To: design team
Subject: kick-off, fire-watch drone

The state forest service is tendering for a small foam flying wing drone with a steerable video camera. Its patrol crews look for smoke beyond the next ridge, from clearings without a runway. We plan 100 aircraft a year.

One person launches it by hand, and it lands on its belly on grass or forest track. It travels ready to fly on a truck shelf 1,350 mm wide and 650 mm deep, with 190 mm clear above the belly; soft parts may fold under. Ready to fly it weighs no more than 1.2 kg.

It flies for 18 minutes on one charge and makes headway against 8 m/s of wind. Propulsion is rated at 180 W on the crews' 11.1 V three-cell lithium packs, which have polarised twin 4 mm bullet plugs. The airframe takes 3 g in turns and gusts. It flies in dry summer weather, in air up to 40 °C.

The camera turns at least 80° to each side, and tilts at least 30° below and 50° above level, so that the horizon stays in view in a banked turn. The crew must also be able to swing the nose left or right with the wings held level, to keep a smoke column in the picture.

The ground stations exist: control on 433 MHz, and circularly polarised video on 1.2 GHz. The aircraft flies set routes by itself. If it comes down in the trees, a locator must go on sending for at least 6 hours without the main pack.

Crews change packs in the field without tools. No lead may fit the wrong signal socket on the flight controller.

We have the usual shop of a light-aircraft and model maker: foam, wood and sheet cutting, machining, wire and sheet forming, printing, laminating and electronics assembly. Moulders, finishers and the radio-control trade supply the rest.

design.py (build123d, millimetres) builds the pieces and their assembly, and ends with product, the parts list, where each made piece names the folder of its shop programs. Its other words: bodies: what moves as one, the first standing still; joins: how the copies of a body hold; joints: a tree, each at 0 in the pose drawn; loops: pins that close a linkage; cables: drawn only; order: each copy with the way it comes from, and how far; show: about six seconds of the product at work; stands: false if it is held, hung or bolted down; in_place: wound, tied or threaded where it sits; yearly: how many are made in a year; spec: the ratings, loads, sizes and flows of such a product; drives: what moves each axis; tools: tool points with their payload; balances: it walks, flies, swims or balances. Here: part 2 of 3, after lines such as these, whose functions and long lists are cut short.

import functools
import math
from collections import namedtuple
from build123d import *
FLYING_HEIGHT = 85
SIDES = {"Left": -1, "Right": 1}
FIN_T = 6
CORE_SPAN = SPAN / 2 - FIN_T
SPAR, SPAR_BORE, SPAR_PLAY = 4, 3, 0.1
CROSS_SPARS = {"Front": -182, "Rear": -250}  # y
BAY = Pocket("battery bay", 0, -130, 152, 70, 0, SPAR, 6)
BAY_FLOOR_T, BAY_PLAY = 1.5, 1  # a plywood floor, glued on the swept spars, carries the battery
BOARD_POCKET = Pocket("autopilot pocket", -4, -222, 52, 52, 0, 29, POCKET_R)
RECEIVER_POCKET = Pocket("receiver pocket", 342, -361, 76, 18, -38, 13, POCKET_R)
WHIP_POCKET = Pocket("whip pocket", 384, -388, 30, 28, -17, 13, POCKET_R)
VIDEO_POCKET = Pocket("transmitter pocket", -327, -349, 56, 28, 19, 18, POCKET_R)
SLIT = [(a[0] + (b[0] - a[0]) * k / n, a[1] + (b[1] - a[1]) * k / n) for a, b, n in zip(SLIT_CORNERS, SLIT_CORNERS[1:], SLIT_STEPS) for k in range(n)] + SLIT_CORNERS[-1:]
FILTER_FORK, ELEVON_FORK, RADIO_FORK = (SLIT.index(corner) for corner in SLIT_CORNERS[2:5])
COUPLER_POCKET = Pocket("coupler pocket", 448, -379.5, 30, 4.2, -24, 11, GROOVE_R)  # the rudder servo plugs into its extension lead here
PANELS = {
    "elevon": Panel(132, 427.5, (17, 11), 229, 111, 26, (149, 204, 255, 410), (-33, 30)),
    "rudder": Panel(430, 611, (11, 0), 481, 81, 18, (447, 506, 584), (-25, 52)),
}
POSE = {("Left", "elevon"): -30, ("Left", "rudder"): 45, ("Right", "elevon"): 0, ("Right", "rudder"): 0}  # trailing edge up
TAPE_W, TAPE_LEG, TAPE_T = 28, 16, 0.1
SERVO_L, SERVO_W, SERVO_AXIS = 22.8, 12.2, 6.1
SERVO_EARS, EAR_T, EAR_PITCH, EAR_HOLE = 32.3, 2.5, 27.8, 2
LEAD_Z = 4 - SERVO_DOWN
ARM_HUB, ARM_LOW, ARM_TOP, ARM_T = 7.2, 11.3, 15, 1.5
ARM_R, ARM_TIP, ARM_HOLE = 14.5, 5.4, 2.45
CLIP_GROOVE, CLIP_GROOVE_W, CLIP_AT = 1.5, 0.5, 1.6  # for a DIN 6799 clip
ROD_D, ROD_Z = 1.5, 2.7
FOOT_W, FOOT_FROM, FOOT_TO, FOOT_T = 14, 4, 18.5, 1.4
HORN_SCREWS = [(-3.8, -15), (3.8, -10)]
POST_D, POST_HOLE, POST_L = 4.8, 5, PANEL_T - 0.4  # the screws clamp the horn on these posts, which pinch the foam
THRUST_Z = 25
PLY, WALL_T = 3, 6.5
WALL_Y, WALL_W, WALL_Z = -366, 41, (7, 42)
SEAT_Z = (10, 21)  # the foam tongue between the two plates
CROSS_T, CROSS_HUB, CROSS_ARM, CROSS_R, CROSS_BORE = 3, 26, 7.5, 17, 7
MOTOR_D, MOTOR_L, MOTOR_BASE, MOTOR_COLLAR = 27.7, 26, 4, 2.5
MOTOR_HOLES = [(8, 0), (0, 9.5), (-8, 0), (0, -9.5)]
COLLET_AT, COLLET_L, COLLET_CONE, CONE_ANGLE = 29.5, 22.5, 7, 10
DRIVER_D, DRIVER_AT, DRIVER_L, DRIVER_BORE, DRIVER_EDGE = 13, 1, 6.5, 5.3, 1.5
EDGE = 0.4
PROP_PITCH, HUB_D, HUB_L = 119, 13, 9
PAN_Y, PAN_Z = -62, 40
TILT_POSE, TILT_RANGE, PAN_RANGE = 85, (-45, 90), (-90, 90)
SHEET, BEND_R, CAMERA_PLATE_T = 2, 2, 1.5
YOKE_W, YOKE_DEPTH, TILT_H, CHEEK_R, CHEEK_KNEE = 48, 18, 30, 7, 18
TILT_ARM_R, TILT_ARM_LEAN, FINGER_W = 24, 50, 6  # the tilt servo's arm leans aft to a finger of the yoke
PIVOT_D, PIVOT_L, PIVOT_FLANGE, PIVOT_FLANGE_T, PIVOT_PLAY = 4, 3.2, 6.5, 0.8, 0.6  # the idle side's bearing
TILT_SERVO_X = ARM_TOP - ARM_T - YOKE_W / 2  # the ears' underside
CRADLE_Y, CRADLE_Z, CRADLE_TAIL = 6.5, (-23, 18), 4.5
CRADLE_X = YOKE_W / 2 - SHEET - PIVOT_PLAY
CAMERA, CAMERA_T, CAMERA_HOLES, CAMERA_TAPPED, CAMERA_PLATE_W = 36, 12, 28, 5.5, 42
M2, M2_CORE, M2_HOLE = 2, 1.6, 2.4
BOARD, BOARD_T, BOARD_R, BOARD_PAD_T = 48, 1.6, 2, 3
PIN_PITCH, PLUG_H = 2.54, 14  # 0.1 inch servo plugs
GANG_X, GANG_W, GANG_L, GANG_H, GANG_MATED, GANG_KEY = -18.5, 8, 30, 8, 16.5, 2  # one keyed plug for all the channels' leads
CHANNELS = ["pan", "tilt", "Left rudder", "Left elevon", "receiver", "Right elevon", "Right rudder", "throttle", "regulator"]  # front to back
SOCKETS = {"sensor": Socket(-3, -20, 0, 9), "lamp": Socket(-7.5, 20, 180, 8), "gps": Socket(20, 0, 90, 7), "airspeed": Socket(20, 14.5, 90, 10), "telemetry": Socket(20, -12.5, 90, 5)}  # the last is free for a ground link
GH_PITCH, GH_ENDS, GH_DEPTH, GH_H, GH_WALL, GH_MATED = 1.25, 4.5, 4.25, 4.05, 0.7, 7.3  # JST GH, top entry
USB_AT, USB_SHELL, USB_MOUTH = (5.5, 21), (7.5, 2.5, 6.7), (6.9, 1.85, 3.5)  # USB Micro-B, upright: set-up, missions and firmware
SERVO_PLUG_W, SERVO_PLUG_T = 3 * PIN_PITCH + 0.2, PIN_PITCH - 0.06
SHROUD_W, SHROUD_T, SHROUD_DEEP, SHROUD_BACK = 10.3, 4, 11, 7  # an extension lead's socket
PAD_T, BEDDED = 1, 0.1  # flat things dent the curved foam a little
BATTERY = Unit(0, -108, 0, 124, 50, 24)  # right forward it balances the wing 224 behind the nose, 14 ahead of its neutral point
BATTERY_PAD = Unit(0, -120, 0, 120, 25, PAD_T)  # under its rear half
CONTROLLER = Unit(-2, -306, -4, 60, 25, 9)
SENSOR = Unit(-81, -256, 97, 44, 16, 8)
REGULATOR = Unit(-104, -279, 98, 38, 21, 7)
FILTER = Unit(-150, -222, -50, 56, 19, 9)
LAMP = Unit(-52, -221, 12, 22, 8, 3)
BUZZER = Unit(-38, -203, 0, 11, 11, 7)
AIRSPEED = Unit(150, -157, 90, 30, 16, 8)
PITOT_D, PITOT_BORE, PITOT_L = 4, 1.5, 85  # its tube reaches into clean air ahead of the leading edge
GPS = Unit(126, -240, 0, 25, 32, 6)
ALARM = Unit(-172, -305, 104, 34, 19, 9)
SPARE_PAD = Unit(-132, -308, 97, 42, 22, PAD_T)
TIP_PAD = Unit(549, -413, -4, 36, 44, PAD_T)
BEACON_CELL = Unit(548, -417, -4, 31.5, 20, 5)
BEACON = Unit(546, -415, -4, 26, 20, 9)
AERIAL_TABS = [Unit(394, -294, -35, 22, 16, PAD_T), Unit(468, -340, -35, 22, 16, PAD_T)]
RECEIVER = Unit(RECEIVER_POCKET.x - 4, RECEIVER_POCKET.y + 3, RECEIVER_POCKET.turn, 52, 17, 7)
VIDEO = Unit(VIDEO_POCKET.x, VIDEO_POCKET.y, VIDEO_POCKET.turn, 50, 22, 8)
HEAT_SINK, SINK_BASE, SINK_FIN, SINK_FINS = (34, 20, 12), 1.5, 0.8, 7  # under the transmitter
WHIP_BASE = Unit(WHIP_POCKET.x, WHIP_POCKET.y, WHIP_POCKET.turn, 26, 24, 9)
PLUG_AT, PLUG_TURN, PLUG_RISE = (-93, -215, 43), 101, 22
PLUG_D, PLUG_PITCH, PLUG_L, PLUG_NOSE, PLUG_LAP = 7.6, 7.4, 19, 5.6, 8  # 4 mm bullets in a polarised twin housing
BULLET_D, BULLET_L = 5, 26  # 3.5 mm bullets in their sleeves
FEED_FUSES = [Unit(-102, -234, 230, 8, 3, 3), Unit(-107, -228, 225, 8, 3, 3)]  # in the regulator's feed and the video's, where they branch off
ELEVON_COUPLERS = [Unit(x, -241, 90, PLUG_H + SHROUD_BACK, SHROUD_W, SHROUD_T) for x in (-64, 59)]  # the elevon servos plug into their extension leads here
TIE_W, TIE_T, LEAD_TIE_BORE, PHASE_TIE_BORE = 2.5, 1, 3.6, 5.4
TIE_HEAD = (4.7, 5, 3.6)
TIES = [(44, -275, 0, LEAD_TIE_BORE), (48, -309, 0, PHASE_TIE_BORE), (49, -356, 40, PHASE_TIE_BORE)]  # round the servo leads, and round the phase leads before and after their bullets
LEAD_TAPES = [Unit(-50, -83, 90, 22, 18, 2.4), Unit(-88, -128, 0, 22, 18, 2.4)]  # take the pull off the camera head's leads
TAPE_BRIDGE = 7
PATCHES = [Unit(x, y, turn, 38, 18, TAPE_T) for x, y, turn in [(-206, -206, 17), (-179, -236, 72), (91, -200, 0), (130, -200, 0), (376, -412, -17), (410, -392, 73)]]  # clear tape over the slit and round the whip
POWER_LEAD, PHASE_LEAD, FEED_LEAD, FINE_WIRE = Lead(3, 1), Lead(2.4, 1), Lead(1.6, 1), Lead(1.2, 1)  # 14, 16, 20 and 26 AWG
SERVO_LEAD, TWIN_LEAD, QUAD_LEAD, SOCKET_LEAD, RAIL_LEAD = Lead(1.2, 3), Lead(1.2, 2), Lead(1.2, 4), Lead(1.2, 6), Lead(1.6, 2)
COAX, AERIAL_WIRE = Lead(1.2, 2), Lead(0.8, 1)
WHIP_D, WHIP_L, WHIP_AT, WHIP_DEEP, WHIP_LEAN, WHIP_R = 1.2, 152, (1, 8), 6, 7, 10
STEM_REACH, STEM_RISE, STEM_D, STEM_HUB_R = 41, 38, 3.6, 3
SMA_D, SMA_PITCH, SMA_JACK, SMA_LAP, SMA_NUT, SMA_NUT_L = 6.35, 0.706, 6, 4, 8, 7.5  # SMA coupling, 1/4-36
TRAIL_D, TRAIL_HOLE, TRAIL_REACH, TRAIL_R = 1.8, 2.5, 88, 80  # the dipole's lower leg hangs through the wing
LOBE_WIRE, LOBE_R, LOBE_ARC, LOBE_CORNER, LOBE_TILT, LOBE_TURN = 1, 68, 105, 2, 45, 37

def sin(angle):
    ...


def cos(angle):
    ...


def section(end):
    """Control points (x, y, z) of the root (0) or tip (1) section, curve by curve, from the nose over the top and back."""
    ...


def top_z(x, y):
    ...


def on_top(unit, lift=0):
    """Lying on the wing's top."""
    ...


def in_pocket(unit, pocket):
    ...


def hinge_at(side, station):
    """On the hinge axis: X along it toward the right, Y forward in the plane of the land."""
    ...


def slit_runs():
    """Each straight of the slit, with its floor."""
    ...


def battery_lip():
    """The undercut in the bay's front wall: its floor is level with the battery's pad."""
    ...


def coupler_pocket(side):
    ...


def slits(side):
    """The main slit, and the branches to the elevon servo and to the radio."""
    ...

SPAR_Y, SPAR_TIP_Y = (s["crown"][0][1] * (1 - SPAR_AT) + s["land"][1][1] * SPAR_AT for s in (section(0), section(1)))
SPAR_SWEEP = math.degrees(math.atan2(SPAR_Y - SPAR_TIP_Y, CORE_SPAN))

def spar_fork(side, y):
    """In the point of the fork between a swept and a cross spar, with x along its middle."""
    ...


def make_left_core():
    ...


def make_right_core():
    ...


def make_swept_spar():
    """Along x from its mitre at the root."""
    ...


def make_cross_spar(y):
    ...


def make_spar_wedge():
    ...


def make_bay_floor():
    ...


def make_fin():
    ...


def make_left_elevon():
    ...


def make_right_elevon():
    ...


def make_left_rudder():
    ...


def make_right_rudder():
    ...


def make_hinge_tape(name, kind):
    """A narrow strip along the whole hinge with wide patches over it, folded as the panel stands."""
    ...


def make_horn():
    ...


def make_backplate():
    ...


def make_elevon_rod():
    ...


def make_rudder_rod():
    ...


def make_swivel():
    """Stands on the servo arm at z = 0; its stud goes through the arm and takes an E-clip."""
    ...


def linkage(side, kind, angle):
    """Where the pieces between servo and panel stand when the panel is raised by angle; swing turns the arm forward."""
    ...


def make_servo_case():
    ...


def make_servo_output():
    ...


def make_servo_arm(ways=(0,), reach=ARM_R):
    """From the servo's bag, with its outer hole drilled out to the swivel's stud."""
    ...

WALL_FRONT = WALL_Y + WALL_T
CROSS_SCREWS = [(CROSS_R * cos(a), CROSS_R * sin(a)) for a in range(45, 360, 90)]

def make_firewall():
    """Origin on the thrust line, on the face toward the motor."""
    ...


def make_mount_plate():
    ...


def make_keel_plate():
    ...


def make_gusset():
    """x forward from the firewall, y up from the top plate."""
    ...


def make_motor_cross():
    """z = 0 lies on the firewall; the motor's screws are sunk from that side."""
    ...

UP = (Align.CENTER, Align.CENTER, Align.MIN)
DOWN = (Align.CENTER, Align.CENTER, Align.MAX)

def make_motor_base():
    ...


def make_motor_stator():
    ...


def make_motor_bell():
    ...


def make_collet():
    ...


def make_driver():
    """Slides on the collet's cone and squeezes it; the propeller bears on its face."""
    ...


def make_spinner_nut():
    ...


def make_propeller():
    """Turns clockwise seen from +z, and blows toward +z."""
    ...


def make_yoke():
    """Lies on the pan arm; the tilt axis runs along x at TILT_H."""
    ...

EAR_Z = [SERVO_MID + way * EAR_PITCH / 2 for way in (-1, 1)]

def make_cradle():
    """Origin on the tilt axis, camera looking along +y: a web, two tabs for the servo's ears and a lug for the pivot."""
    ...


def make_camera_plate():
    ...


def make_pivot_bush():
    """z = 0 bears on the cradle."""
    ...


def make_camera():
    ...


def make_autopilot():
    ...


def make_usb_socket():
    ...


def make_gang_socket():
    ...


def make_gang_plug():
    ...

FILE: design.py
def make_servo_plug():
    with BuildPart() as plug:
        Box(SERVO_PLUG_W, SERVO_PLUG_T, PLUG_H, align=UP)
        chamfer(plug.edges().filter_by(Axis.Z).group_by(Axis.Y)[0], 0.5)  # the key
        with GridLocations(PIN_PITCH, 1, 3, 1):
            Box(0.6, 0.6, 7, align=UP, mode=Mode.SUBTRACT)
    return plug.part


def make_extension_socket():
    """A keyed shroud round three pins; the servo's plug bottoms at z = 0."""
    with BuildPart() as socket:
        with BuildSketch(Plane.XY.offset(-SHROUD_BACK)):
            RectangleRounded(SHROUD_W, SHROUD_T, 0.5)
        extrude(amount=SHROUD_BACK + SHROUD_DEEP)
        with BuildSketch() as mouth:
            Rectangle(SERVO_PLUG_W + 0.1, SERVO_PLUG_T + 0.1)
            chamfer(mouth.vertices().group_by(Axis.Y)[0], 0.5)
        extrude(amount=SHROUD_DEEP, mode=Mode.SUBTRACT)
        with GridLocations(PIN_PITCH, 1, 3, 1):
            Box(0.64, 0.64, 6, align=UP)
    return socket.part


def gh_mouth(pins):
    """The keyed section that plug and socket share."""
    x, y = ((pins - 1) * GH_PITCH + GH_ENDS) / 2 - GH_WALL, GH_DEPTH / 2 - GH_WALL
    return [(-x, -y), (x, -y), (x, y - GH_WALL), (x - GH_WALL, y), (GH_WALL - x, y), (-x, y - GH_WALL)]


# The JST GH socket of each bought unit: its mouth on the unit, and its pins
PORTS = {
    "gps": (Plane((-GPS.length / 2 - GH_H, 0, GH_DEPTH / 2), x_dir=(0, -1, 0), z_dir=(-1, 0, 0)), 6),
    "camera": (Plane((-3, -CAMERA / 2, 4), x_dir=(1, 0, 0), z_dir=(0, -1, 0)), 4),
    "receiver": (Plane((-0.36 * RECEIVER.length, 0, RECEIVER.height - 0.5), x_dir=(0, 1, 0), z_dir=(0, 0, 1)), 4),
    "video": (Plane((VIDEO.length / 2, 0, VIDEO.height / 2), x_dir=(0, 1, 0), z_dir=(1, 0, 0)), 4),
}


def port_mouth(name):
    plane, pins = PORTS[name]
    with BuildSketch(plane) as mouth:
        Polygon(*gh_mouth(pins), align=None)
    return mouth.sketch


def make_signal_socket(pins):
    with BuildPart() as socket:
        Box((pins - 1) * GH_PITCH + GH_ENDS, GH_DEPTH, GH_H, align=UP)
        with BuildSketch(Plane.XY.offset(GH_WALL)):
            Polygon(*gh_mouth(pins), align=None)
        extrude(amount=GH_H, mode=Mode.SUBTRACT)
    return socket.part


def make_signal_plug(pins):
    with BuildPart() as plug:
        with BuildSketch(Plane.XY.offset(GH_WALL)):
            Polygon(*gh_mouth(pins), align=None)
            offset(amount=0.02, kind=Kind.INTERSECTION)  # its grip
        extrude(amount=GH_MATED - GH_WALL)
    return plug.part


def make_pad(length, width, thickness=PAD_T):
    with BuildPart() as pad:
        with BuildSketch():
            RectangleRounded(length, width, 1)
        extrude(amount=thickness)
    return pad.part


def make_board_pad():
    return make_pad(BOARD - 12, BOARD - 12, BOARD_PAD_T)


def make_battery_pad():
    return make_pad(BATTERY_PAD.length, BATTERY_PAD.width)


def make_long_pad():
    return make_pad(SPARE_PAD.length, SPARE_PAD.width)


def make_tip_pad():
    return make_pad(TIP_PAD.length, TIP_PAD.width)


def make_small_pad():
    return make_pad(AERIAL_TABS[0].length, AERIAL_TABS[0].width)


# ---------------------------------------------------------------- bought gear

def make_sleeved(unit, r=2.5):
    """A pack or a board in its shrink sleeve."""
    with BuildPart() as part:
        Box(unit.length, unit.width, unit.height, align=UP)
        fillet(part.edges(), min(r, unit.height / 2 - 0.5))
    return part.part


def make_sleeved_board(unit):
    """A board whose coil and capacitor swell its sleeve."""
    with BuildPart() as part:
        add(make_sleeved(unit._replace(height=unit.height - 2)))
        with Locations((-unit.length / 6, 0, unit.height / 2)):
            Box(unit.length / 3, unit.width - 6, unit.height / 2, align=UP)
        fillet(part.edges().group_by(Axis.Z)[-1], 1.5)
        with Locations(Location((unit.length / 4, 0, unit.height - 3), (90, 0, 0))):
            Cylinder(3, unit.width - 6)
    return part.part


REGULATOR_PINS = Plane((-REGULATOR.length / 2, 4.5, 2.5), x_dir=(0, 1, 0), z_dir=(-1, 0, 0))


def make_regulator():
    with BuildPart() as part:
        add(make_sleeved_board(REGULATOR))
        with BuildSketch(REGULATOR_PINS):
            with GridLocations(PIN_PITCH, 1, 3, 1):
                Rectangle(0.64, 0.64)
        extrude(amount=6)
        with Locations((3.5 - REGULATOR.length / 2, -4, REGULATOR.height - 2)):
            Box(2, 3, 1, align=UP)  # its lamp
    return part.part


def make_speed_controller():
    unit = CONTROLLER
    with BuildPart() as part:
        add(make_sleeved(unit))
        with Locations((0, 0, unit.height)):
            Box(30, unit.width - 7, 0.6, align=UP)  # heat sink, bare in a window of the sleeve
            with GridLocations(5.2, 1, 6, 1):
                Box(1.6, unit.width - 7, 2, align=UP)
    return part.part


def make_controller_tie():
    wide, high = CONTROLLER.width, CONTROLLER.height + 0.6
    with BuildPart() as tie:
        with BuildSketch(Plane.YZ):
            with Locations((0, high / 2)):
                RectangleRounded(wide + 2 * TIE_T, high + 2 * TIE_T, 1.5 + TIE_T)
                RectangleRounded(wide, high, 1.5, mode=Mode.SUBTRACT)
        extrude(amount=TIE_W / 2, both=True)
        with Locations((0, 1 - wide / 2, high)):
            Box(*TIE_HEAD, align=UP)
    return tie.part


def make_bundle_tie(bundle, lead):
    """Drawn round leads that run along x."""
    with BuildPart() as tie:
        with BuildSketch(Plane.YZ):
            RectangleRounded(bundle + 2 * TIE_T, bundle + 2 * TIE_T, lead.d / 2 + TIE_T)
            RectangleRounded(bundle, bundle, lead.d / 2, mode=Mode.SUBTRACT)
        extrude(amount=TIE_W / 2, both=True)
        with Locations((0, 0, bundle / 2)):
            Box(*TIE_HEAD, align=UP)
        with Locations((0, 0, bundle / 2 + TIE_T)):
            Box(TIE_W + 0.2, 2 * TIE_T, TIE_HEAD[2], align=UP, mode=Mode.SUBTRACT)  # the pawl's slot
    return tie.part


def make_power_plug():
    """Twin barrels along x, one with a nose and one with a mouth: turned the wrong way round, two halves meet nose to nose."""
    with BuildPart() as plug:
        with BuildSketch(Plane.YZ):
            with GridLocations(PLUG_PITCH, 1, 2, 1):
                Circle(PLUG_D / 2)
        extrude(amount=PLUG_L)
        with BuildSketch(Plane.YZ.offset(PLUG_L)):
            with Locations((-PLUG_PITCH / 2, 0)):
                Circle(PLUG_NOSE / 2)
        extrude(amount=PLUG_LAP)
        chamfer(plug.edges().group_by(Axis.X)[-1], EDGE)
        with BuildSketch(Plane.YZ.offset(PLUG_L)):
            with Locations((PLUG_PITCH / 2, 0)):
                Circle(PLUG_NOSE / 2 - 0.02)
        extrude(amount=-PLUG_LAP, mode=Mode.SUBTRACT)
    return plug.part


def make_feed_fuse(unit):
    with BuildPart() as fuse:
        with Locations((0, 0, unit.height / 2)):
            Cylinder(unit.height / 2, unit.length, rotation=(0, 90, 0))
        chamfer(fuse.edges().filter_by(GeomType.CIRCLE), EDGE)
    return fuse.part


def make_tape_patch(unit):
    with BuildPart() as patch:
        Box(unit.length, unit.width, unit.height, align=UP)
    return patch.part


def make_lead_tape(unit):
    """Bridges the leads that run along y, and sticks to the foam on both sides."""
    under = [(unit.length / 2, 0), (TAPE_BRIDGE / 2 + unit.height, 0), (TAPE_BRIDGE / 2, unit.height)]
    under += [(-x, z) for x, z in under[::-1]]
    with BuildPart() as tape:
        with BuildSketch(Plane.XZ):
            Polygon(*[(x, z + TAPE_T) for x, z in under], *under[::-1], align=None)
        extrude(amount=unit.width / 2, both=True)
    return tape.part


def make_bullet():
    with BuildPart() as bullet:
        Cylinder(BULLET_D / 2, BULLET_L, rotation=(0, 90, 0))
        chamfer(bullet.edges().filter_by(GeomType.CIRCLE), 0.7)
        Cylinder(PHASE_LEAD.d / 2, BULLET_L, rotation=(0, 90, 0), mode=Mode.SUBTRACT)
    return bullet.part


def make_gps():
    with BuildPart() as gps:
        Box(GPS.length, GPS.width, 2.5, align=UP)
        with BuildSketch(Plane.XY.offset(2.5)):
            RectangleRounded(GPS.length - 1, GPS.length + 3, 2)  # ceramic patch
        extrude(amount=GPS.height - 2.5)
        with Locations((1.5, 0, GPS.height)):
            Cylinder(1, 0.4, align=UP)
        plane, pins = PORTS["gps"]
        with BuildSketch(plane):
            Rectangle((pins - 1) * GH_PITCH + GH_ENDS, GH_DEPTH)
        extrude(amount=-GH_H)
        extrude(port_mouth("gps"), amount=GH_WALL - GH_H, mode=Mode.SUBTRACT)
    return gps.part


def make_alarm():
    with BuildPart() as alarm:
        with BuildSketch():
            SlotOverall(ALARM.length, ALARM.width)
        extrude(amount=ALARM.height / 2)
        with BuildSketch(Plane.XY.offset(ALARM.height / 2)):
            SlotOverall(ALARM.length - 2, ALARM.width - 2)
        extrude(amount=ALARM.height / 2)
        fillet(alarm.edges().group_by(Axis.Z)[-1], 2.5)
        with Locations((0, 0, ALARM.height)):
            Hole(1.8, 1.5)
        with BuildSketch(Plane.XY.offset(ALARM.height)):
            with GridLocations(ALARM.length / 2, 1, 2, 1):
                SlotOverall(7, 2.5, rotation=90)
        extrude(amount=-0.5, mode=Mode.SUBTRACT)
    return alarm.part


def make_buzzer():
    with BuildPart() as buzzer:
        Cylinder(BUZZER.length / 2, BUZZER.height, align=UP)
        with Locations((0, 0, BUZZER.height)):
            Hole(1, 2)
    return buzzer.part


def make_airspeed_sensor():
    """Its pitot tube points along +x."""
    unit = AIRSPEED
    with BuildPart() as sensor:
        add(make_sleeved(unit))
        with BuildSketch(Plane.YZ.offset(unit.length / 2 - 3)):
            with Locations((0, unit.height / 2)):
                Circle(PITOT_D / 2)
        extrude(amount=PITOT_L + 3)
        with BuildSketch(Plane.YZ.offset(unit.length / 2 + PITOT_L)):
            with Locations((0, unit.height / 2)):
                Circle(PITOT_BORE / 2)
        extrude(amount=-10, mode=Mode.SUBTRACT)
    return sensor.part


def make_lamp():
    with BuildPart() as lamp:
        Box(LAMP.length, LAMP.width, 1.2, align=UP)
        with GridLocations(7, 1, 3, 1):
            Box(5, 5, LAMP.height, align=UP)
    return lamp.part


def make_radio(unit):
    """A board with its shield can and a connector at one end."""
    with BuildPart() as radio:
        Box(unit.length, unit.width, unit.height - 3, align=UP)
        with Locations((unit.length / 8, 0)):
            Box(unit.length * 0.65, unit.width - 2, unit.height, align=UP)
        with Locations((-unit.length * 0.36, 0)):
            Box(unit.length / 6, unit.width / 2, unit.height - 0.5, align=UP)
    return radio.part


def make_receiver():
    with BuildPart() as receiver:
        add(make_radio(RECEIVER))
        extrude(port_mouth("receiver"), amount=GH_WALL - GH_H, mode=Mode.SUBTRACT)
    return receiver.part


def make_video_transmitter():
    """A flat tin with an SMA jack at one end and its socket at the other."""
    unit = VIDEO
    with BuildPart() as tin:
        Box(unit.length, unit.width, unit.height, align=UP)
        with BuildSketch(Plane.XY.offset(unit.height)):  # the lid's seam
            Rectangle(unit.length - 2, unit.width - 2)
            Rectangle(unit.length - 2.6, unit.width - 2.6, mode=Mode.SUBTRACT)
        extrude(amount=-0.3, mode=Mode.SUBTRACT)
        with Locations((-14, -4, unit.height)):
            Box(11, 7, 2, align=DOWN, mode=Mode.SUBTRACT)  # the channel switches' window
        with Locations((-14, -4, unit.height - 2)):
            with GridLocations(PIN_PITCH, 1, 4, 1):
                Box(1.2, 2, 1.2, align=UP)
        with BuildSketch(Plane.YZ.offset(-unit.length / 2)):
            with Locations((0, unit.height / 2)):
                Circle(SMA_D / 2)
        extrude(amount=-SMA_JACK)
        extrude(port_mouth("video"), amount=GH_WALL - GH_H, mode=Mode.SUBTRACT)
    return tin.part


def make_heat_sink():
    """Hangs from z = 0, with its fins fore and aft."""
    length, width, height = HEAT_SINK
    with BuildPart() as sink:
        Box(length, width, SINK_BASE, align=DOWN)
        with GridLocations((length - SINK_FIN) / (SINK_FINS - 1), 1, SINK_FINS, 1):
            Box(SINK_FIN, width, height, align=DOWN)
    return sink.part


def make_whip_base():
    with BuildPart() as base:
        add(make_sleeved(WHIP_BASE))
        with Locations(Pos(*WHIP_AT, WHIP_BASE.height)):
            Hole(WHIP_D / 2 + 0.03, WHIP_DEEP)
        with Locations(Pos(*WHIP_AT, 0)):
            Cylinder(TRAIL_D / 2 + 0.03, WHIP_BASE.height - WHIP_DEEP - 0.5, align=UP, mode=Mode.SUBTRACT)
    return base.part


def make_whip():
    with BuildPart() as whip:
        with BuildLine() as path:
            knee = Vector(0, 0, 2 * WHIP_DEEP)
            FilletPolyline((0, 0, 0), knee, knee + Vector(sin(WHIP_LEAN), 0, cos(WHIP_LEAN)) * (WHIP_L - knee.Z), radius=WHIP_R)
        with BuildSketch():
            Circle(WHIP_D / 2)
        sweep(path=path.line)
    return whip.part


def make_trailing_wire():
    """From the dipole centre's underside, down and toward the root."""
    drop = FLYING_HEIGHT + WHIP_POCKET.floor - TRAIL_D / 2
    with BuildPart() as wire:
        with BuildLine() as path:
            FilletPolyline((0, 0, WHIP_BASE.height - WHIP_DEEP - 0.5), (0, 0, -drop), (-TRAIL_REACH, 0, -drop), radius=TRAIL_R)
        with BuildSketch(Plane.XY.offset(WHIP_BASE.height - WHIP_DEEP - 0.5)):
            Circle(TRAIL_D / 2)
        sweep(path=path.line)
    return wire.part


SMA_MOUTH = STEM_REACH - VIDEO.length / 2 - SMA_JACK + SMA_LAP


def make_antenna_stem():
    """Origin at the lobes' centre: a collar on the shield, a cone on the inner wire, and an SMA elbow whose nut points along +x."""
    rise = math.degrees(math.asin(sin(LOBE_ARC) * sin(LOBE_TILT)))
    cone = lambda z: ((STEM_HUB_R - z * sin(rise)) / cos(rise), z)
    with BuildPart() as stem:
        with BuildSketch(Plane.XZ):
            Polygon((0, -STEM_RISE), (3.5, -STEM_RISE), (3.5, 12 - STEM_RISE), (STEM_D / 2, 13 - STEM_RISE), (STEM_D / 2, -3), (STEM_HUB_R, -2), (STEM_HUB_R, 0.7),
                    (1.4, 0.7), (1.4, 1.4), cone(1.4), cone(3.2), (0, 3.2), align=None)
        revolve(axis=Axis.Z)
        with Locations((0, 0, -STEM_RISE)):
            Box(7, 7, 6)
        with BuildSketch(Plane.YZ):
            with Locations((0, -STEM_RISE)):
                Circle(STEM_D / 2)
        extrude(amount=SMA_MOUTH - SMA_NUT_L)
        with BuildSketch(Plane.YZ.offset(SMA_MOUTH)):
            with Locations((0, -STEM_RISE)):
                RegularPolygon(SMA_NUT / 2, 6, major_radius=False)
        extrude(amount=-SMA_NUT_L)
        with Locations(Location((SMA_MOUTH, 0, -STEM_RISE), (0, 90, 0))):
            Hole(SMA_D / 2, SMA_LAP)
    return stem.part


def make_lobe():
    """Two spokes and an arc about the origin."""
    side = LOBE_R - LOBE_CORNER
    spoke, corner = math.sqrt(side**2 - LOBE_CORNER**2), math.degrees(math.asin(LOBE_CORNER / side))
    polar = lambda r, a: (r * cos(a), r * sin(a))
    with BuildPart() as lobe:
        with BuildLine() as path:
            Line(polar(STEM_HUB_R, 0), polar(spoke, 0))
            RadiusArc(polar(spoke, 0), polar(LOBE_R, corner), -LOBE_CORNER)
            RadiusArc(polar(LOBE_R, corner), polar(LOBE_R, LOBE_ARC - corner), -LOBE_R)
            RadiusArc(polar(LOBE_R, LOBE_ARC - corner), polar(spoke, LOBE_ARC), -LOBE_CORNER)
            Line(polar(spoke, LOBE_ARC), polar(STEM_HUB_R, LOBE_ARC))
        with BuildSketch(Plane.YZ.offset(STEM_HUB_R)):
            Circle(LOBE_WIRE / 2)
        sweep(path=path.line)
    return lobe.part


# ---------------------------------------------------------------- fasteners

def make_pan_screw(d, length, head, high):
    with BuildPart() as screw:
        Cylinder(head / 2, high, align=UP)
        fillet(screw.edges().group_by(Axis.Z)[-1], high / 2)
        Cylinder(d / 2, length, align=DOWN)
        with Locations((0, 0, high)):
            for turn in (0, 90):
                Box(head / 2, head / 8, high / 2, rotation=(0, 0, turn), align=DOWN, mode=Mode.SUBTRACT)
    return screw.part


def make_m2_screw(length):
    return make_pan_screw(M2, length, 4, 1.6)


def make_motor_screw():
    with BuildPart() as screw:
        Cone(1.5, 3.36, 1.86, align=DOWN)
        Cylinder(1.5, 6, align=DOWN)
        with BuildSketch():
            RegularPolygon(1, 6, major_radius=False)
        extrude(amount=-1.2, mode=Mode.SUBTRACT)
    return screw.part


def make_e_clip():
    with BuildPart() as clip:
        with BuildSketch():
            Circle(2)
            Circle(CLIP_GROOVE / 2, mode=Mode.SUBTRACT)
            Rectangle(3, 1.3, align=(Align.MIN, Align.CENTER), mode=Mode.SUBTRACT)
        extrude(amount=0.4)
    return clip.part


# ---------------------------------------------------------------- places

AIR = Pos(0, 0, FLYING_HEIGHT)
LINKS = {(name, kind): linkage(SIDES[name], kind, angle) for (name, kind), angle in POSE.items()}
FIN_AT = {name: Plane((side * (CORE_SPAN + FIN_T / 2) + FIN_T / 2, section(1)["crown"][0][1], 0), x_dir=(0, -1, 0), z_dir=(-1, 0, 0)).location for name, side in SIDES.items()}

WALL_AT = Plane((0, WALL_Y, THRUST_Z), x_dir=(1, 0, 0), z_dir=(0, -1, 0)).location
CROSS_AT = WALL_AT * Rot(0, 0, 45)
MOTOR_AT = CROSS_AT * Pos(0, 0, CROSS_T)
COLLET_ON = WALL_AT * Pos(0, 0, CROSS_T + COLLET_AT)
PROP_AT = COLLET_ON * Pos(0, 0, DRIVER_AT + DRIVER_L)
GUSSET_AT = [Plane((x - PLY / 2, WALL_FRONT, SEAT_Z[1] + PLY), x_dir=(0, 1, 0), z_dir=(1, 0, 0)).location for x in ((PLY - WALL_W) / 2, (WALL_W - PLY) / 2)]

PAN_SERVO_AT = Pos(0, PAN_Y, PAN_Z) * Rot(0, 0, -90)
PAN_ARM_AT = Pos(0, PAN_Y, PAN_Z)
YOKE_AT = PAN_ARM_AT * Pos(0, 0, ARM_TOP)
TILT_AXIS = YOKE_AT * Pos(0, 0, TILT_H)
CRADLE_AT = TILT_AXIS * Rot(TILT_POSE, 0, 0)
TILT_SERVO_AT = CRADLE_AT * Plane((TILT_SERVO_X, 0, 0), x_dir=(0, 0, 1), z_dir=(-1, 0, 0)).location
TILT_ARM_AT = TILT_AXIS * Rot(-TILT_ARM_LEAN, 0, 0) * Plane((TILT_SERVO_X, 0, 0), x_dir=(0, 0, -1), z_dir=(-1, 0, 0)).location
CAMERA_PLATE_AT = CRADLE_AT * Pos(0, CRADLE_Y + SHEET, 0) * Rot(-90, 0, 0)
CAMERA_AT = CAMERA_PLATE_AT * Pos(0, 0, CAMERA_PLATE_T)
PIVOT_AT = CRADLE_AT * Pos(CRADLE_X, 0, 0) * Rot(0, 90, 0)
FLIP = Rot(180, 0, 0)

BOARD_AT = Pos(BOARD_POCKET.x, BOARD_POCKET.y, BOARD_POCKET.floor + BOARD_PAD_T)
PLUG_ON = {name: BOARD_AT * Pos(GANG_X, ((len(CHANNELS) - 1) / 2 - k) * PIN_PITCH, BOARD_T + GANG_MATED) for k, name in enumerate(CHANNELS)}  # where each lead enters the gang plug
SOCKET_ON = {name: BOARD_AT * Pos(s.x, s.y, BOARD_T) * Rot(0, 0, s.turn) for name, s in SOCKETS.items()}
BATTERY_AT = in_pocket(BATTERY, battery_lip())
CONTROLLER_AT = on_top(CONTROLLER, PAD_T)
SOCKET_AT = Pos(PLUG_AT) * Rot(0, 0, PLUG_TURN) * Rot(0, -PLUG_RISE, 0)
BATTERY_PLUG_AT = SOCKET_AT * Pos(2 * PLUG_L, 0, 0) * Rot(0, 0, 180)
FUSES_AT = [on_top(unit, 1.5) for unit in FEED_FUSES]
REGULATOR_PLUG_AT = on_top(REGULATOR) * REGULATOR_PINS.location
COUPLER_AT = {  # z points to the servo
    **{(name, "elevon"): on_top(unit) * Plane((SHROUD_BACK - unit.length / 2, 0, SHROUD_T / 2), x_dir=(0, 1, 0), z_dir=(1, 0, 0)).location for name, unit in zip(SIDES, ELEVON_COUPLERS)},
    **{(name, "rudder"): in_pocket(coupler_pocket(side), COUPLER_POCKET) * Plane((side * (SHROUD_BACK - PLUG_H) / 2, 0, SHROUD_W / 2), x_dir=(0, 0, 1), z_dir=(side, 0, 0)).location for name, side in SIDES.items()},
}
BULLETS_AT = [Pos(66, -330, 31) * Rot(0, 0, 60) * Pos(0, y, z) for y, z in ((2.8, 0), (0, 4.8), (-2.8, 0))]
RECEIVER_AT = in_pocket(RECEIVER, RECEIVER_POCKET)
VIDEO_AT = in_pocket(VIDEO, VIDEO_POCKET)
STEM_AT = VIDEO_AT * Pos(-STEM_REACH, 0, STEM_RISE + VIDEO.height / 2)
PORT_ON = {name: place * PORTS[name][0].location * Pos(0, 0, -GH_H) for name, place in zip(PORTS, (on_top(GPS), CAMERA_AT, RECEIVER_AT, VIDEO_AT))}
WHIP_BASE_AT = in_pocket(WHIP_BASE, WHIP_POCKET)
CELL_AT = on_top(TIP_PAD, PAD_T) * Pos(0, -5, 0)
LOBES_AT = [STEM_AT * Rot(0, 0, LOBE_TURN - VIDEO.turn + 120 * k) * Rot(LOBE_TILT, 0, 0) for k in range(3)]
LEAD_TIE_AT, *PHASE_TIES = (Pos(x, y, top_z(x, y) + bore / 2 + TIE_T) * Rot(0, 0, turn) for x, y, turn, bore in TIES)
BEACON_AT = CELL_AT * Pos(-2, 2, BEACON_CELL.height)

if __name__ == "__main__":
    links = list(LINKS.values())
    case, output, arm = make_servo_case(), make_servo_output(), make_servo_arm()
    m2x4, m2x5, m2x6, m2x8 = (make_m2_screw(length) for length in (4, 5, 6, 8))
    swept, fin, horn, backplate, swivel, clip = make_swept_spar(), make_fin(), make_horn(), make_backplate(), make_swivel(), make_e_clip()
    elevon_rod, rudder_rod, gusset, lobe = make_elevon_rod(), make_rudder_rod(), make_gusset(), make_lobe()
    horn_screw, wall_screw, motor_screw = make_pan_screw(2.2, 6.5, 4.2, 1.8), make_pan_screw(2.9, 9.5, 5.5, 2.4), make_motor_screw()
    small_pad, servo_plug, bullet, phase_tie = make_small_pad(), make_servo_plug(), make_bullet(), make_bundle_tie(PHASE_TIE_BORE, PHASE_LEAD)
    lead_tape, patch, wedge, fuse, extension = make_lead_tape(LEAD_TAPES[0]), make_tape_patch(PATCHES[0]), make_spar_wedge(), make_feed_fuse(FEED_FUSES[0]), make_extension_socket()
    assembly = Compound(children=[
        AIR * make_left_core(),  # Left core-1
        AIR * make_right_core(),  # Right core-1
        *[AIR * Pos(0, SPAR_Y, SPAR / 2) * Rot(0, turn, 0) * Rot(0, 0, -SPAR_SWEEP) * swept for turn in (180, 0)],  # Swept spar
        AIR * Pos(0, CROSS_SPARS["Front"], SPAR / 2) * make_cross_spar(CROSS_SPARS["Front"]),  # Front spar-1
        AIR * Pos(0, CROSS_SPARS["Rear"], SPAR / 2) * make_cross_spar(CROSS_SPARS["Rear"]),  # Rear spar-1
        *[AIR * spar_fork(side, y) * wedge for side in SIDES.values() for y in CROSS_SPARS.values()],  # Spar wedge
        AIR * in_pocket(BAY, BAY) * make_bay_floor(),  # Bay floor-1
        *[AIR * place * fin for place in FIN_AT.values()],  # Fin
        AIR * LINKS["Left", "elevon"].panel * make_left_elevon(),  # Left elevon-1
        AIR * LINKS["Left", "rudder"].panel * make_left_rudder(),  # Left rudder-1
        AIR * LINKS["Right", "elevon"].panel * make_right_elevon(),  # Right elevon-1
        AIR * LINKS["Right", "rudder"].panel * make_right_rudder(),  # Right rudder-1
        AIR * hinge_at(-1, PANELS["elevon"].start) * make_hinge_tape("Left", "elevon"),  # Left elevon tape-1
        AIR * hinge_at(-1, PANELS["rudder"].start) * make_hinge_tape("Left", "rudder"),  # Left rudder tape-1
        AIR * hinge_at(1, PANELS["elevon"].start) * make_hinge_tape("Right", "elevon"),  # Right elevon tape-1
        AIR * hinge_at(1, PANELS["rudder"].start) * make_hinge_tape("Right", "rudder"),  # Right rudder tape-1
        *[AIR * link.horn * horn for link in links],  # Horn
        *[AIR * link.horn * Pos(0, 0, -POST_L) * backplate for link in links],  # Backplate
        *[AIR * link.horn * Pos(x, y, FOOT_T) * horn_screw for link in links for x, y in HORN_SCREWS],  # Horn screw
        *[AIR * link.servo * case for link in links],  # Wing servo case
        *[AIR * link.arm * output for link in links],  # Wing servo output
        *[AIR * link.arm * arm for link in links],  # Servo arm
        *[AIR * link.arm * Pos(0, 0, ARM_TOP) * m2x4 for link in links],  # Arm screw
        *[AIR * link.swivel * swivel for link in links],  # Swivel connector
        *[AIR * link.swivel * Pos(0, 0, -CLIP_AT - 0.45) * clip for link in links],  # Swivel clip
        *[AIR * link.swivel * Pos(0, 0, ROD_Z + ROD_D / 2 + 4) * m2x4 for link in links],  # Clamp screw
        *[AIR * LINKS[name, "elevon"].rod * elevon_rod for name in SIDES],  # Elevon rod
        *[AIR * LINKS[name, "rudder"].rod * rudder_rod for name in SIDES],  # Rudder rod
        AIR * Pos(0, WALL_FRONT, SEAT_Z[1]) * make_mount_plate(),  # Mount plate-1
        AIR * Pos(0, WALL_FRONT, SEAT_Z[0] - PLY) * make_keel_plate(),  # Keel plate-1
        *[AIR * place * gusset for place in GUSSET_AT],  # Gusset
        AIR * WALL_AT * make_firewall(),  # Firewall-1
        AIR * CROSS_AT * make_motor_cross(),  # Motor cross-1

        *[AIR * WALL_AT * Pos(x, y, CROSS_T) * wall_screw for x, y in CROSS_SCREWS],  # Firewall screw
        *[AIR * CROSS_AT * Pos(x, y, 0.04) * FLIP * motor_screw for x, y in MOTOR_HOLES],  # Motor screw
        AIR * MOTOR_AT * make_motor_base(),  # Motor base-1
        AIR * MOTOR_AT * make_motor_stator(),  # Motor stator-1
        AIR * MOTOR_AT * make_motor_bell(),  # Motor bell-1
        AIR * COLLET_ON * make_collet(),  # Collet-1
        AIR * COLLET_ON * Pos(0, 0, DRIVER_AT) * make_driver(),  # Propeller driver-1
        AIR * PROP_AT * make_propeller(),  # Propeller-1
        AIR * PROP_AT * Pos(0, 0, HUB_L) * make_spinner_nut(),  # Spinner nut-1
        *[AIR * place * case for place in (PAN_SERVO_AT, TILT_SERVO_AT)],  # Camera servo case
        *[AIR * place * output for place in (PAN_ARM_AT, TILT_ARM_AT)],  # Camera servo output
        AIR * PAN_ARM_AT * make_servo_arm((0, 180)),  # Pan arm-1
        AIR * TILT_ARM_AT * make_servo_arm(reach=TILT_ARM_R),  # Tilt arm-1
        *[AIR * place * Pos(0, 0, ARM_TOP) * m2x6 for place in (PAN_ARM_AT, TILT_ARM_AT)],  # Spline screw
        AIR * YOKE_AT * make_yoke(),  # Yoke-1
        *[AIR * place * m2x4 for place in [*(YOKE_AT * Pos(x, 0, -ARM_T) * FLIP for x in (-ARM_R, ARM_R)), TILT_ARM_AT * Pos(TILT_ARM_R, 0, ARM_TOP)]],  # Yoke screw
        AIR * CRADLE_AT * make_cradle(),  # Cradle-1
        *[AIR * TILT_SERVO_AT * Pos(z, 0, EAR_T) * m2x5 for z in EAR_Z],  # Ear screw
        AIR * PIVOT_AT * make_pivot_bush(),  # Pivot bush-1
        AIR * PIVOT_AT * Pos(0, 0, PIVOT_L + PIVOT_FLANGE_T) * m2x6,  # Pivot screw-1
        AIR * CAMERA_PLATE_AT * make_camera_plate(),  # Camera plate-1
        AIR * CAMERA_AT * make_camera(),  # Camera-1
        *[AIR * CAMERA_PLATE_AT * Pos(-CAMERA_HOLES / 2, way * CAMERA_HOLES / 2, 0) * FLIP * m2x6 for way in (-1, 1)],  # Plate screw
        *[AIR * CAMERA_PLATE_AT * Pos(CAMERA_HOLES / 2, way * CAMERA_HOLES / 2, -SHEET) * FLIP * m2x8 for way in (-1, 1)],  # Cradle screw
        AIR * BOARD_AT * Pos(5, 0, -BOARD_PAD_T) * make_board_pad(),  # Board pad-1
        AIR * BOARD_AT * make_autopilot(),  # Autopilot-1
        AIR * BOARD_AT * Pos(GANG_X, 0, BOARD_T) * make_gang_socket(),  # Gang socket-1
        AIR * BOARD_AT * Pos(GANG_X, 0, BOARD_T) * make_gang_plug(),  # Gang plug-1
        AIR * BOARD_AT * Pos(*USB_AT, BOARD_T) * make_usb_socket(),  # USB socket-1
        *[AIR * place * servo_plug for place in [*COUPLER_AT.values(), REGULATOR_PLUG_AT]],  # Servo plug
        *[AIR * place * extension for place in COUPLER_AT.values()],  # Extension socket
        AIR * SOCKET_ON["gps"] * make_signal_socket(7),  # Seven-way socket-1
        AIR * SOCKET_ON["gps"] * make_signal_plug(7),  # Seven-way plug-1
        AIR * SOCKET_ON["sensor"] * make_signal_socket(9),  # Nine-way socket-1
        AIR * SOCKET_ON["sensor"] * make_signal_plug(9),  # Nine-way plug-1
        AIR * SOCKET_ON["airspeed"] * make_signal_socket(10),  # Ten-way socket-1
        AIR * SOCKET_ON["airspeed"] * make_signal_plug(10),  # Ten-way plug-1
        AIR * SOCKET_ON["telemetry"] * make_signal_socket(5),  # Five-way socket-1
        AIR * SOCKET_ON["lamp"] * make_signal_socket(8),  # Eight-way socket-1
        AIR * SOCKET_ON["lamp"] * make_signal_plug(8),  # Eight-way plug-1
        AIR * PORT_ON["gps"] * make_signal_plug(6),  # Six-way plug-1
        *[AIR * place * make_signal_plug(4) for place in (PORT_ON["camera"], PORT_ON["receiver"], PORT_ON["video"])],  # Four-way plug
        AIR * in_pocket(BATTERY_PAD, BAY) * Pos(0, 0, BAY_FLOOR_T) * make_battery_pad(),  # Battery pad-1
        AIR * on_top(SPARE_PAD) * make_long_pad(),  # Long pad-1
        AIR * on_top(TIP_PAD) * make_tip_pad(),  # Tip pad-1
        *[AIR * place * small_pad for place in [*(CONTROLLER_AT * Pos(x, 0, -PAD_T) for x in (-16, 16)), on_top(ALARM) * Pos(-9, 0, 0) * Rot(0, 0, 90), on_top(ALARM) * Pos(8, 0, 0) * Rot(0, 0, 90), *map(on_top, AERIAL_TABS)]],  # Small pad
        *[AIR * on_top(tab, PAD_T) * small_pad for tab in AERIAL_TABS],  # Aerial tab
        AIR * BATTERY_AT * make_sleeved(BATTERY),  # Battery-1
        *[AIR * place * fuse for place in FUSES_AT],  # Fuse
        AIR * SOCKET_AT * make_power_plug(),  # Power socket-1
        AIR * BATTERY_PLUG_AT * make_power_plug(),  # Battery plug-1
        AIR * on_top(SENSOR) * make_sleeved_board(SENSOR),  # Current sensor-1
        AIR * on_top(REGULATOR) * make_regulator(),  # Regulator-1
        AIR * on_top(FILTER) * make_sleeved_board(FILTER),  # Video filter-1
        AIR * CONTROLLER_AT * make_speed_controller(),  # Speed controller-1
        AIR * CONTROLLER_AT * make_controller_tie(),  # Controller tie-1
        *[AIR * place * bullet for place in BULLETS_AT],  # Phase bullet
        AIR * LEAD_TIE_AT * make_bundle_tie(LEAD_TIE_BORE, SERVO_LEAD),  # Lead tie-1
        *[AIR * place * phase_tie for place in PHASE_TIES],  # Phase tie
        *[AIR * on_top(unit, -BEDDED) * lead_tape for unit in LEAD_TAPES],  # Lead tape
        *[AIR * on_top(unit, BEDDED / 2) * patch for unit in PATCHES],  # Tape patch
        AIR * on_top(LAMP) * make_lamp(),  # Status lamp-1
        AIR * on_top(BUZZER) * make_buzzer(),  # Buzzer-1
        AIR * on_top(GPS) * make_gps(),  # GPS module-1
        AIR * on_top(AIRSPEED) * make_airspeed_sensor(),  # Airspeed sensor-1
        AIR * on_top(ALARM, PAD_T) * make_alarm(),  # Alarm-1
        AIR * RECEIVER_AT * make_receiver(),  # Receiver-1
        AIR * WHIP_BASE_AT * make_whip_base(),  # Whip base-1
        AIR * WHIP_BASE_AT * Pos(*WHIP_AT, WHIP_BASE.height - WHIP_DEEP) * Rot(0, 0, -WHIP_BASE.turn) * make_whip(),  # Whip-1
        AIR * WHIP_BASE_AT * Pos(*WHIP_AT, 0) * Rot(0, 0, -WHIP_BASE.turn) * make_trailing_wire(),  # Trailing wire-1
        AIR * VIDEO_AT * make_video_transmitter(),  # Video transmitter-1
        AIR * VIDEO_AT * make_heat_sink(),  # Heat sink-1
        AIR * STEM_AT * make_antenna_stem(),  # Antenna stem-1
        *[AIR * place * lobe for place in LOBES_AT],  # Antenna lobe
        AIR * CELL_AT * make_sleeved(BEACON_CELL),  # Beacon cell-1
        AIR * BEACON_AT * make_radio(BEACON),  # Beacon-1
    ])


# ---------------------------------------------------------------- wiring

def world(point):
    return [round(v, 2) for v in Vector(point) + AIR.position]


def spot(place, x=0, y=0, z=0):
    return (place * Pos(x, y, z)).position


def way(place, x=0, y=0, z=0):
    return spot(place, x, y, z) - place.position


def over(x, y, height):
    return Vector(x, y, top_z(x, y) + height)


Stop = namedtuple("Stop", "at heading body", defaults=(None, "airframe"))


def cable(lead, colour, *stops):
    """Where no heading is given, the cable runs on smoothly from the stop before to the next."""
    stops = [s if isinstance(s, Stop) else Stop(Vector(s)) for s in stops]
    through = []
    for k, s in enumerate(stops):
        legs = [(b.at - a.at).normalized() for a, b in zip(stops[max(k - 1, 0):], stops[max(k - 1, 0) + 1:k + 2])]
        heading = Vector(s.heading) if s.heading is not None else sum(legs, Vector())
        through.append([s.body, world(s.at), [round(v, 3) for v in heading.normalized()]])
    return {"d": lead.d, "cores": lead.cores, "finish": f"{colour} plastic", "through": through}


def end_of(unit, place, end, across=0, leaving=True, height=None):
    """A lead's stop on the front (1) or back (-1) end of a unit."""
    at = spot(place, end * unit.length / 2, across, (unit.height - 2) / 2 if height is None else height)
    return Stop(at, way(place, end if leaving else -end))


def side_of(unit, end, across=0, leaving=True):
    return end_of(unit, on_top(unit), end, across, leaving)


def to_plug(channel, side=-1):
    """Over an arch from behind, down into the gang plug."""
    top, k = spot(PLUG_ON[channel]), CHANNELS.index(channel)
    rise = 4.5 + 0.5 * (len(CHANNELS) - k)
    return [Stop(top + Vector(side * 2, -rise, rise), (-side * 0.3, 1, 0)), Stop(top, (0, 0, -1))]


def along_slit(side, first, lane):
    """Inward from the slit's corner first, and up out of the well. Lane 0 is the lower one; above it 1 lies aft and -1 forward."""
    stops, runs = [], slit_runs()
    rise = (0.5 + abs(lane)) * SERVO_LEAD.cores * SERVO_LEAD.d
    for k in range(first - 1, -1, -1):
        (a, b, floor), inner = runs[k], runs[max(k - 1, 0)][2]
        a, b = Vector(side * a[0], a[1], inner + rise), Vector(side * b[0], b[1], floor + rise)
        heading = Vector(a.X - b.X, a.Y - b.Y, 0).normalized()
        across = Vector(0, 0, side).cross(heading) * lane * SERVO_LEAD.d / 2
        stops += [Stop(b + across + heading * 2.5, heading), Stop(a + across - heading * (2.5 if k else 8), heading)]
    return stops + [over(side * (SLIT[0][0] - 3 + lane), SLIT[0][1] - 1.5, 3.5 + lane)]


def along_branch(branch):
    """From a branch's far end, rising to the upper lanes where it meets the slit."""
    inner, outer = Vector(*branch[0], branch[2]), Vector(*branch[1], branch[2])
    heading, wide = (inner - outer).normalized(), SERVO_LEAD.cores * SERVO_LEAD.d
    return [Stop(at + Vector(0, 0, z), heading) for at, z in ((outer + heading * 5, wide), (inner - heading * 3, 1.5 * wide))]


def backward(stops):
    return [Stop(s.at, -s.heading) for s in stops[::-1]]


def from_servo(servo, height):
    """Out of the case and up in front of the ear, to a height under the ears."""
    return [Stop(spot(servo, SERVO_AXIS - 1, 0, LEAD_Z), way(servo, 1)), Stop(spot(servo, SERVO_AXIS + 7, 0, min(LEAD_Z + 5.5, height)), (0, 0, 1))]


def beside_coupler(side, k):
    """From a well, aft along the autopilot."""
    return [over(66 + 2 * k, -226, 3 + k), over(64 + k, -256, 2 + k)] if side > 0 else [over(-58, -224, 7), over(-56, -252, 4)]


def to_header(side, channel, k):
    """Through the bundle behind the autopilot, to the gang plug."""
    if side > 0:
        loop = [Stop(spot(LEAD_TIE_AT, z=(k - 1) * SERVO_LEAD.d), (-1, 0, 0)), over(12, -269 + 2 * k, 4 + k), over(-14, -262 + 2 * k, 9 + k)]
    else:
        loop = [over(-44, -270 + 2 * k, 4 + k), over(-27 + k, -256, 11 + k)]
    return loop + to_plug(channel, side)


def wing_servo_leads(name, kind):
    """The servo's own lead, whose spare length is folded into its well, and the extension from there to the autopilot."""
    side, coupler = SIDES[name], COUPLER_AT[name, kind]
    plug, socket = (Stop(spot(coupler, z=z), way(coupler, z=-1)) for z in (PLUG_H, -SHROUD_BACK))
    own, extension = from_servo(LINKS[name, kind].servo, 0), []
    if kind == "rudder":
        inward = along_slit(side, len(SLIT) - 1, 0)
        own += [Stop(inward[0].at + inward[0].heading * 2.5 + Vector(0, 0, 1), inward[0].heading)]
        extension = inward[4:] + beside_coupler(side, 1)
    else:
        own += along_branch(slits(side)[-2]) + along_slit(side, ELEVON_FORK, 1)
    return [cable(SERVO_LEAD, "orange", *own, plug), cable(SERVO_LEAD, "orange", socket, *extension, *to_header(side, f"{name} {kind}", list(PANELS).index(kind)))]


def past_the_bay(k):
    """From the nose, round the left of the battery bay."""
    return [over(-30, -84 + 2 * k, 1.5), over(-70 - k, -86 + 2 * k, 1.5), over(-86 - 2 * k, -110, 1.5), over(-86 - 2 * k, -140, 1.5), over(-82 - 2 * k, -168, 1.5)]


def from_front(channel, k):
    top = spot(PLUG_ON[channel])
    return [over(-60, -184 - 2 * k, 2), Stop(top + Vector(-5, 2, 5 + k), (1, -0.4, 0)), Stop(top, (0, 0, -1))]


def to_socket(name):
    return Stop(spot(SOCKET_ON[name], z=GH_MATED), (0, 0, -1))


def at_port(name, leaving=True, body="airframe"):
    return Stop(spot(PORT_ON[name], z=GH_MATED), way(PORT_ON[name], z=1 if leaving else -1), body)


def head_loop(start, k):
    """From the tilting camera, in a slack loop down the right of the head."""
    return [start, Stop(Vector(9, PAN_Y - 31 - 2 * k, 81 + 5 * k), (0.7, 0, -0.7), "pan"), Stop(Vector(23 + 2 * k, PAN_Y - 28 - 2 * k, 62), (0, 0.1, -1), "pan"), Stop(over(8, -86 + 2 * k + 2, 2 + k), (-1, 0, 0))]


def battery_lead(pole):
    """Out of the pack's left end, up in the bay's corner and over the camera head's leads, so that pack and plug lift out together."""
    start, r = end_of(BATTERY, BATTERY_AT, -1, -18, True, 12 - 3 * pole), 3 * POWER_LEAD.d
    end = Stop(spot(BATTERY_PLUG_AT, 0, pole * PLUG_PITCH / 2), way(BATTERY_PLUG_AT, 1))
    return [start, Stop(start.at + Vector(-r, -r, 0), (0, -1, 0)), Stop(Vector(start.at.X - r, -152 - 2 * pole, 36), (0, -0.3, 1)),
            Stop(Vector(-88 + 2 * pole, -157 - 2 * pole, 58), (-1, -0.1, 0.35)), end]


def feed(pole, k, unit, *ways):
    """From the current sensor to a small unit; the red wire runs through its fuse."""
    start, end, fuse = side_of(SENSOR, 1, 5 + 0.9 * pole), side_of(unit, 1, 3 * pole, False), FEED_FUSES[k]
    bend = over(-94 - 2 * k, -228 + 4 * k - 1.5 * pole, 3 + 2 * k + 1.6 * (pole < 0))
    if pole < 0:
        return [cable(FEED_LEAD, "black", start, bend, over(fuse.x + 2, fuse.y - 2, 6), *ways, end)]
    into, out = (end_of(fuse, FUSES_AT[k], way, 0, way > 0, fuse.height / 2) for way in (-1, 1))
    return [cable(FEED_LEAD, "red", start, bend, into), cable(FEED_LEAD, "red", out, *ways, end)]


IN_TIE = [(1.5 * cos(a), 1.5 * sin(a)) for a in (-30, 90, 210)]  # three leads in a tie
POLES = (("red", 1), ("black", -1))

# Supply rails
#   11.1 V, 30 A: battery > polarised twin bullet plug (pulling it is the stop) > current sensor > speed controller > three phases to the motor (14 A, 16 at most)
#     As on other aircraft this line has no fuse, which would take the controls down with the motor; the speed controller cuts off on overload and low voltage
#   5.3 V, 5 A: current sensor > 5 A fuse (2.7 A at most) > switching regulator > the gang plug, by two 3 A contacts for each pole > six servos (4.6 A stalled together, 5 V at the farthest) and the receiver
#   5 V, 0.5 A: the current sensor's own regulator, or the servos' rail through a fuse, or USB on the bench > diode > autopilot, GPS, airspeed sensor, lamp and buzzer
#   11.1 V, 0.6 A: current sensor > 5 A fuse > filter > video transmitter and camera
#   3.7 V: the beacon has its own cell, and so has the alarm
# Signals: seven pulse outputs on the gang plug (four panels, pan, tilt, throttle), the receiver's pulse train in, GPS on a serial socket, airspeed on a socket of its own,
# the battery's volts and amps on the sensor's lead, set-up and missions by USB or the free telemetry socket.
# The GPS lead's six cores end in a seven-way plug at the autopilot: way 6 is empty, and ground is on way 7.
# The eight-, nine- and ten-way plugs too have empty ways: lamp and buzzer need four, the current sensor six and the airspeed sensor four.
# The throttle lead has no plus wire, so that no second regulator feeds the servos' rail.
# Each servo holds its own driver and potentiometer; the motor has no sensor, and its controller brakes it.
CABLES = [
    *[lead for name, kind in POSE for lead in wing_servo_leads(name, kind)],
    cable(SERVO_LEAD, "orange", *from_servo(PAN_SERVO_AT, 0), Stop(spot(PAN_SERVO_AT, SERVO_AXIS + 7.5, 0, 3), (0, 0, 1)), Stop(over(-6, -78, 3.5), (-1, -0.4, -0.1)), *past_the_bay(0), *from_front("pan", 0)),
    cable(SERVO_LEAD, "orange", Stop(spot(TILT_SERVO_AT, SERVO_AXIS - 1, 0, LEAD_Z), way(TILT_SERVO_AT, 1), "tilt"), *head_loop(Stop(spot(TILT_SERVO_AT, 18, 0, LEAD_Z + 2), way(TILT_SERVO_AT, 1, 0.3), "tilt"), 0),
          *past_the_bay(1), *from_front("tilt", 1)),
    cable(SERVO_LEAD, "brown", *head_loop(at_port("camera", body="tilt"), 1), *past_the_bay(2), over(-112, -184, 1.5), over(-150, -183, 1.5), over(-172, -186, 2), side_of(FILTER, -1, 4, False)),
    cable(SERVO_LEAD, "black", side_of(FILTER, -1, -4), over(-178, -198, 3), over(-184, -204, 2), *backward(along_slit(-1, RADIO_FORK, -1)[:2 * (RADIO_FORK - FILTER_FORK) - 1]),
          *backward(along_branch(slits(-1)[-1])), at_port("video", False)),
    cable(SERVO_LEAD, "orange", at_port("receiver"), Stop(at_port("receiver").at + Vector(-3, 2.5, 3.6), (-0.75, 0.66, 0)), *along_branch(slits(1)[-1]), *along_slit(1, RADIO_FORK, -1),
          *beside_coupler(1, 2), *to_header(1, "receiver", 2)),
    cable(COAX, "black", end_of(RECEIVER, RECEIVER_AT, 1, 0, True, 3), end_of(WHIP_BASE, WHIP_BASE_AT, -1, 4, False)),
    cable(AERIAL_WIRE, "black", end_of(BEACON, BEACON_AT, -1, 8), over(519, -378, 3), over(497, -362, 2),
          *[Stop(spot(on_top(tab), end * tab.length / 2, 0, PAD_T), way(on_top(tab), -1)) for tab in AERIAL_TABS[::-1] for end in (1, -1)], over(368, -282, 1)),  # pinched under each tab
    *[cable(FINE_WIRE, colour, end_of(BEACON_CELL, CELL_AT, 1, 3 * pole), Stop(spot(CELL_AT, 20.5, 3 * pole, 6), (0, 0, 1)), end_of(BEACON, BEACON_AT, 1, 3 * pole - 2, False, 5.5)) for colour, pole in POLES],
    *[cable(POWER_LEAD, colour, *battery_lead(pole)) for colour, pole in POLES],
    *[cable(POWER_LEAD, colour, Stop(spot(SOCKET_AT, 0, -pole * PLUG_PITCH / 2), way(SOCKET_AT, -1)), side_of(SENSOR, 1, -3.5 * pole, False)) for colour, pole in POLES],
    *[cable(POWER_LEAD, colour, side_of(SENSOR, -1, 3.5 * pole), over(-69 - 3 * pole, -299 - 3 * pole, 3), end_of(CONTROLLER, CONTROLLER_AT, -1, -5 * pole, False)) for colour, pole in POLES],
    *[wire for _, pole in POLES for wire in feed(pole, 0, REGULATOR, over(-107 - 2 * pole, -246, 3))],
    *[wire for _, pole in POLES for wire in feed(pole, 1, FILTER, over(-119 + pole, -251 - 2 * pole, 3))],
    cable(RAIL_LEAD, "red", Stop(spot(REGULATOR_PLUG_AT, z=PLUG_H), way(REGULATOR_PLUG_AT, z=1)), over(-101, -326, 2), over(-88, -334, 2), over(-72, -310, 7), over(-52, -268, 8), *to_plug("regulator")),
    cable(TWIN_LEAD, "white", end_of(CONTROLLER, CONTROLLER_AT, -1, 9), over(-42, -288, 4), over(-34, -272, 6), over(-24, -254, 12), *to_plug("throttle")),
    cable(SOCKET_LEAD, "grey", side_of(SENSOR, -1, -6), over(-66, -286, 3), over(-40, -280, 3), over(-14, -262, 5), Stop(to_socket("sensor").at + Vector(0, -5, 5), (0, 1, 0)), to_socket("sensor")),
    cable(TWIN_LEAD, "purple", side_of(LAMP, 1), over(-35, -214, 4), over(-29, -203, 7), Stop(to_socket("lamp").at + Vector(-5, 1, 5), (1, 0, 0)), to_socket("lamp")),
    cable(TWIN_LEAD, "red", Stop(spot(on_top(BUZZER), BUZZER.length / 2, 0, 4), (1, 0, 0)), Stop(to_socket("lamp").at + Vector(-5, 3, 6), (1, 0, 0)), to_socket("lamp")),
    cable(QUAD_LEAD, "grey", side_of(AIRSPEED, -1), over(134, -184, 2), over(103, -184, 1.5), over(72, -184, 1.5), over(40, -190, 2), Stop(to_socket("airspeed").at + Vector(5, 0, 5), (-1, 0, 0)), to_socket("airspeed")),
    cable(SOCKET_LEAD, "grey", at_port("gps"), over(94, -234, 1.5), over(72, -218, 1.2), over(40, -217, 1.5), Stop(to_socket("gps").at + Vector(5, 0, 5), (-1, 0, 0)), to_socket("gps")),
    *[cable(PHASE_LEAD, colour, end_of(CONTROLLER, CONTROLLER_AT, 1, 4 * y), Stop(spot(PHASE_TIES[0], 0, y, z), (1, 0, 0)), Stop(spot(place, BULLET_L / 2 + 7.5, 13), (1, 0, 0)), Stop(spot(place, BULLET_L / 2 + 7.5, 4.3), way(place, -0.5, -0.87)), Stop(spot(place, BULLET_L / 2), way(place, -1)),
            Stop(spot(place, -BULLET_L / 2), way(place, -1)), Stop(spot(PHASE_TIES[1], 0, y, z), way(PHASE_TIES[1], -1)), Stop(spot(WALL_AT, MOTOR_D / 2, 1.8 * (z - y), CROSS_T + 2.5), (-1, 0, 0)))
      for colour, place, (y, z) in zip(("black", "yellow", "red"), BULLETS_AT, IN_TIE)],
]


# ---------------------------------------------------------------- the product

def copies(name, count, first=1):
    return [f"{name}-{k}" for k in range(first, first + count)]


def made(folder, material, finish, **more):
    return {"folder": folder, "material": material, "finish": finish, **more}


def bought(name, material, finish, grams, **more):
    return {"bought": name, "material": material, "finish": finish, "grams": grams, **more}


def thread(male, d, pitch, start, end):
    return {"male": male, "d": d, "pitch": pitch, "from": list(start), "to": list(end)}


def put(names, place=Location(), side=(0, 0, 1), travel=60):
    return {"put": names if isinstance(names, list) else [names], "from": [round(v, 4) for v in way(place, *side)], "travel": travel}


def slide(name, back):
    """Lowered so far back from its place, and pushed home."""
    return {"put": [name], "path": [[round(v, 4) for v in back], [0, 0, 60]]}


def hinge(name, on, moves, place, axis, **more):
    return {"name": name, "type": "hinge", "on": on, "moves": moves, "at": world(place.position), "axis": [round(v, 5) for v in way(place, *axis)], **more}


def swing(name, kind, angle):
    """The servo's angle from the drawn pose that raises the panel by angle."""
    return round(linkage(SIDES[name], kind, angle).swing - LINKS[name, kind].swing, 1)


def panels(left_elevon, left_rudder, right_elevon, right_rudder):
    return {f"{name.lower()} {kind} servo": swing(name, kind, angle) for (name, kind), angle in zip(POSE, (left_elevon, left_rudder, right_elevon, right_rudder))}


BODIES, JOINTS, LOOPS, DRIVES, LINK_JOINS, LINK_STEPS = {}, [], [], [], [], []
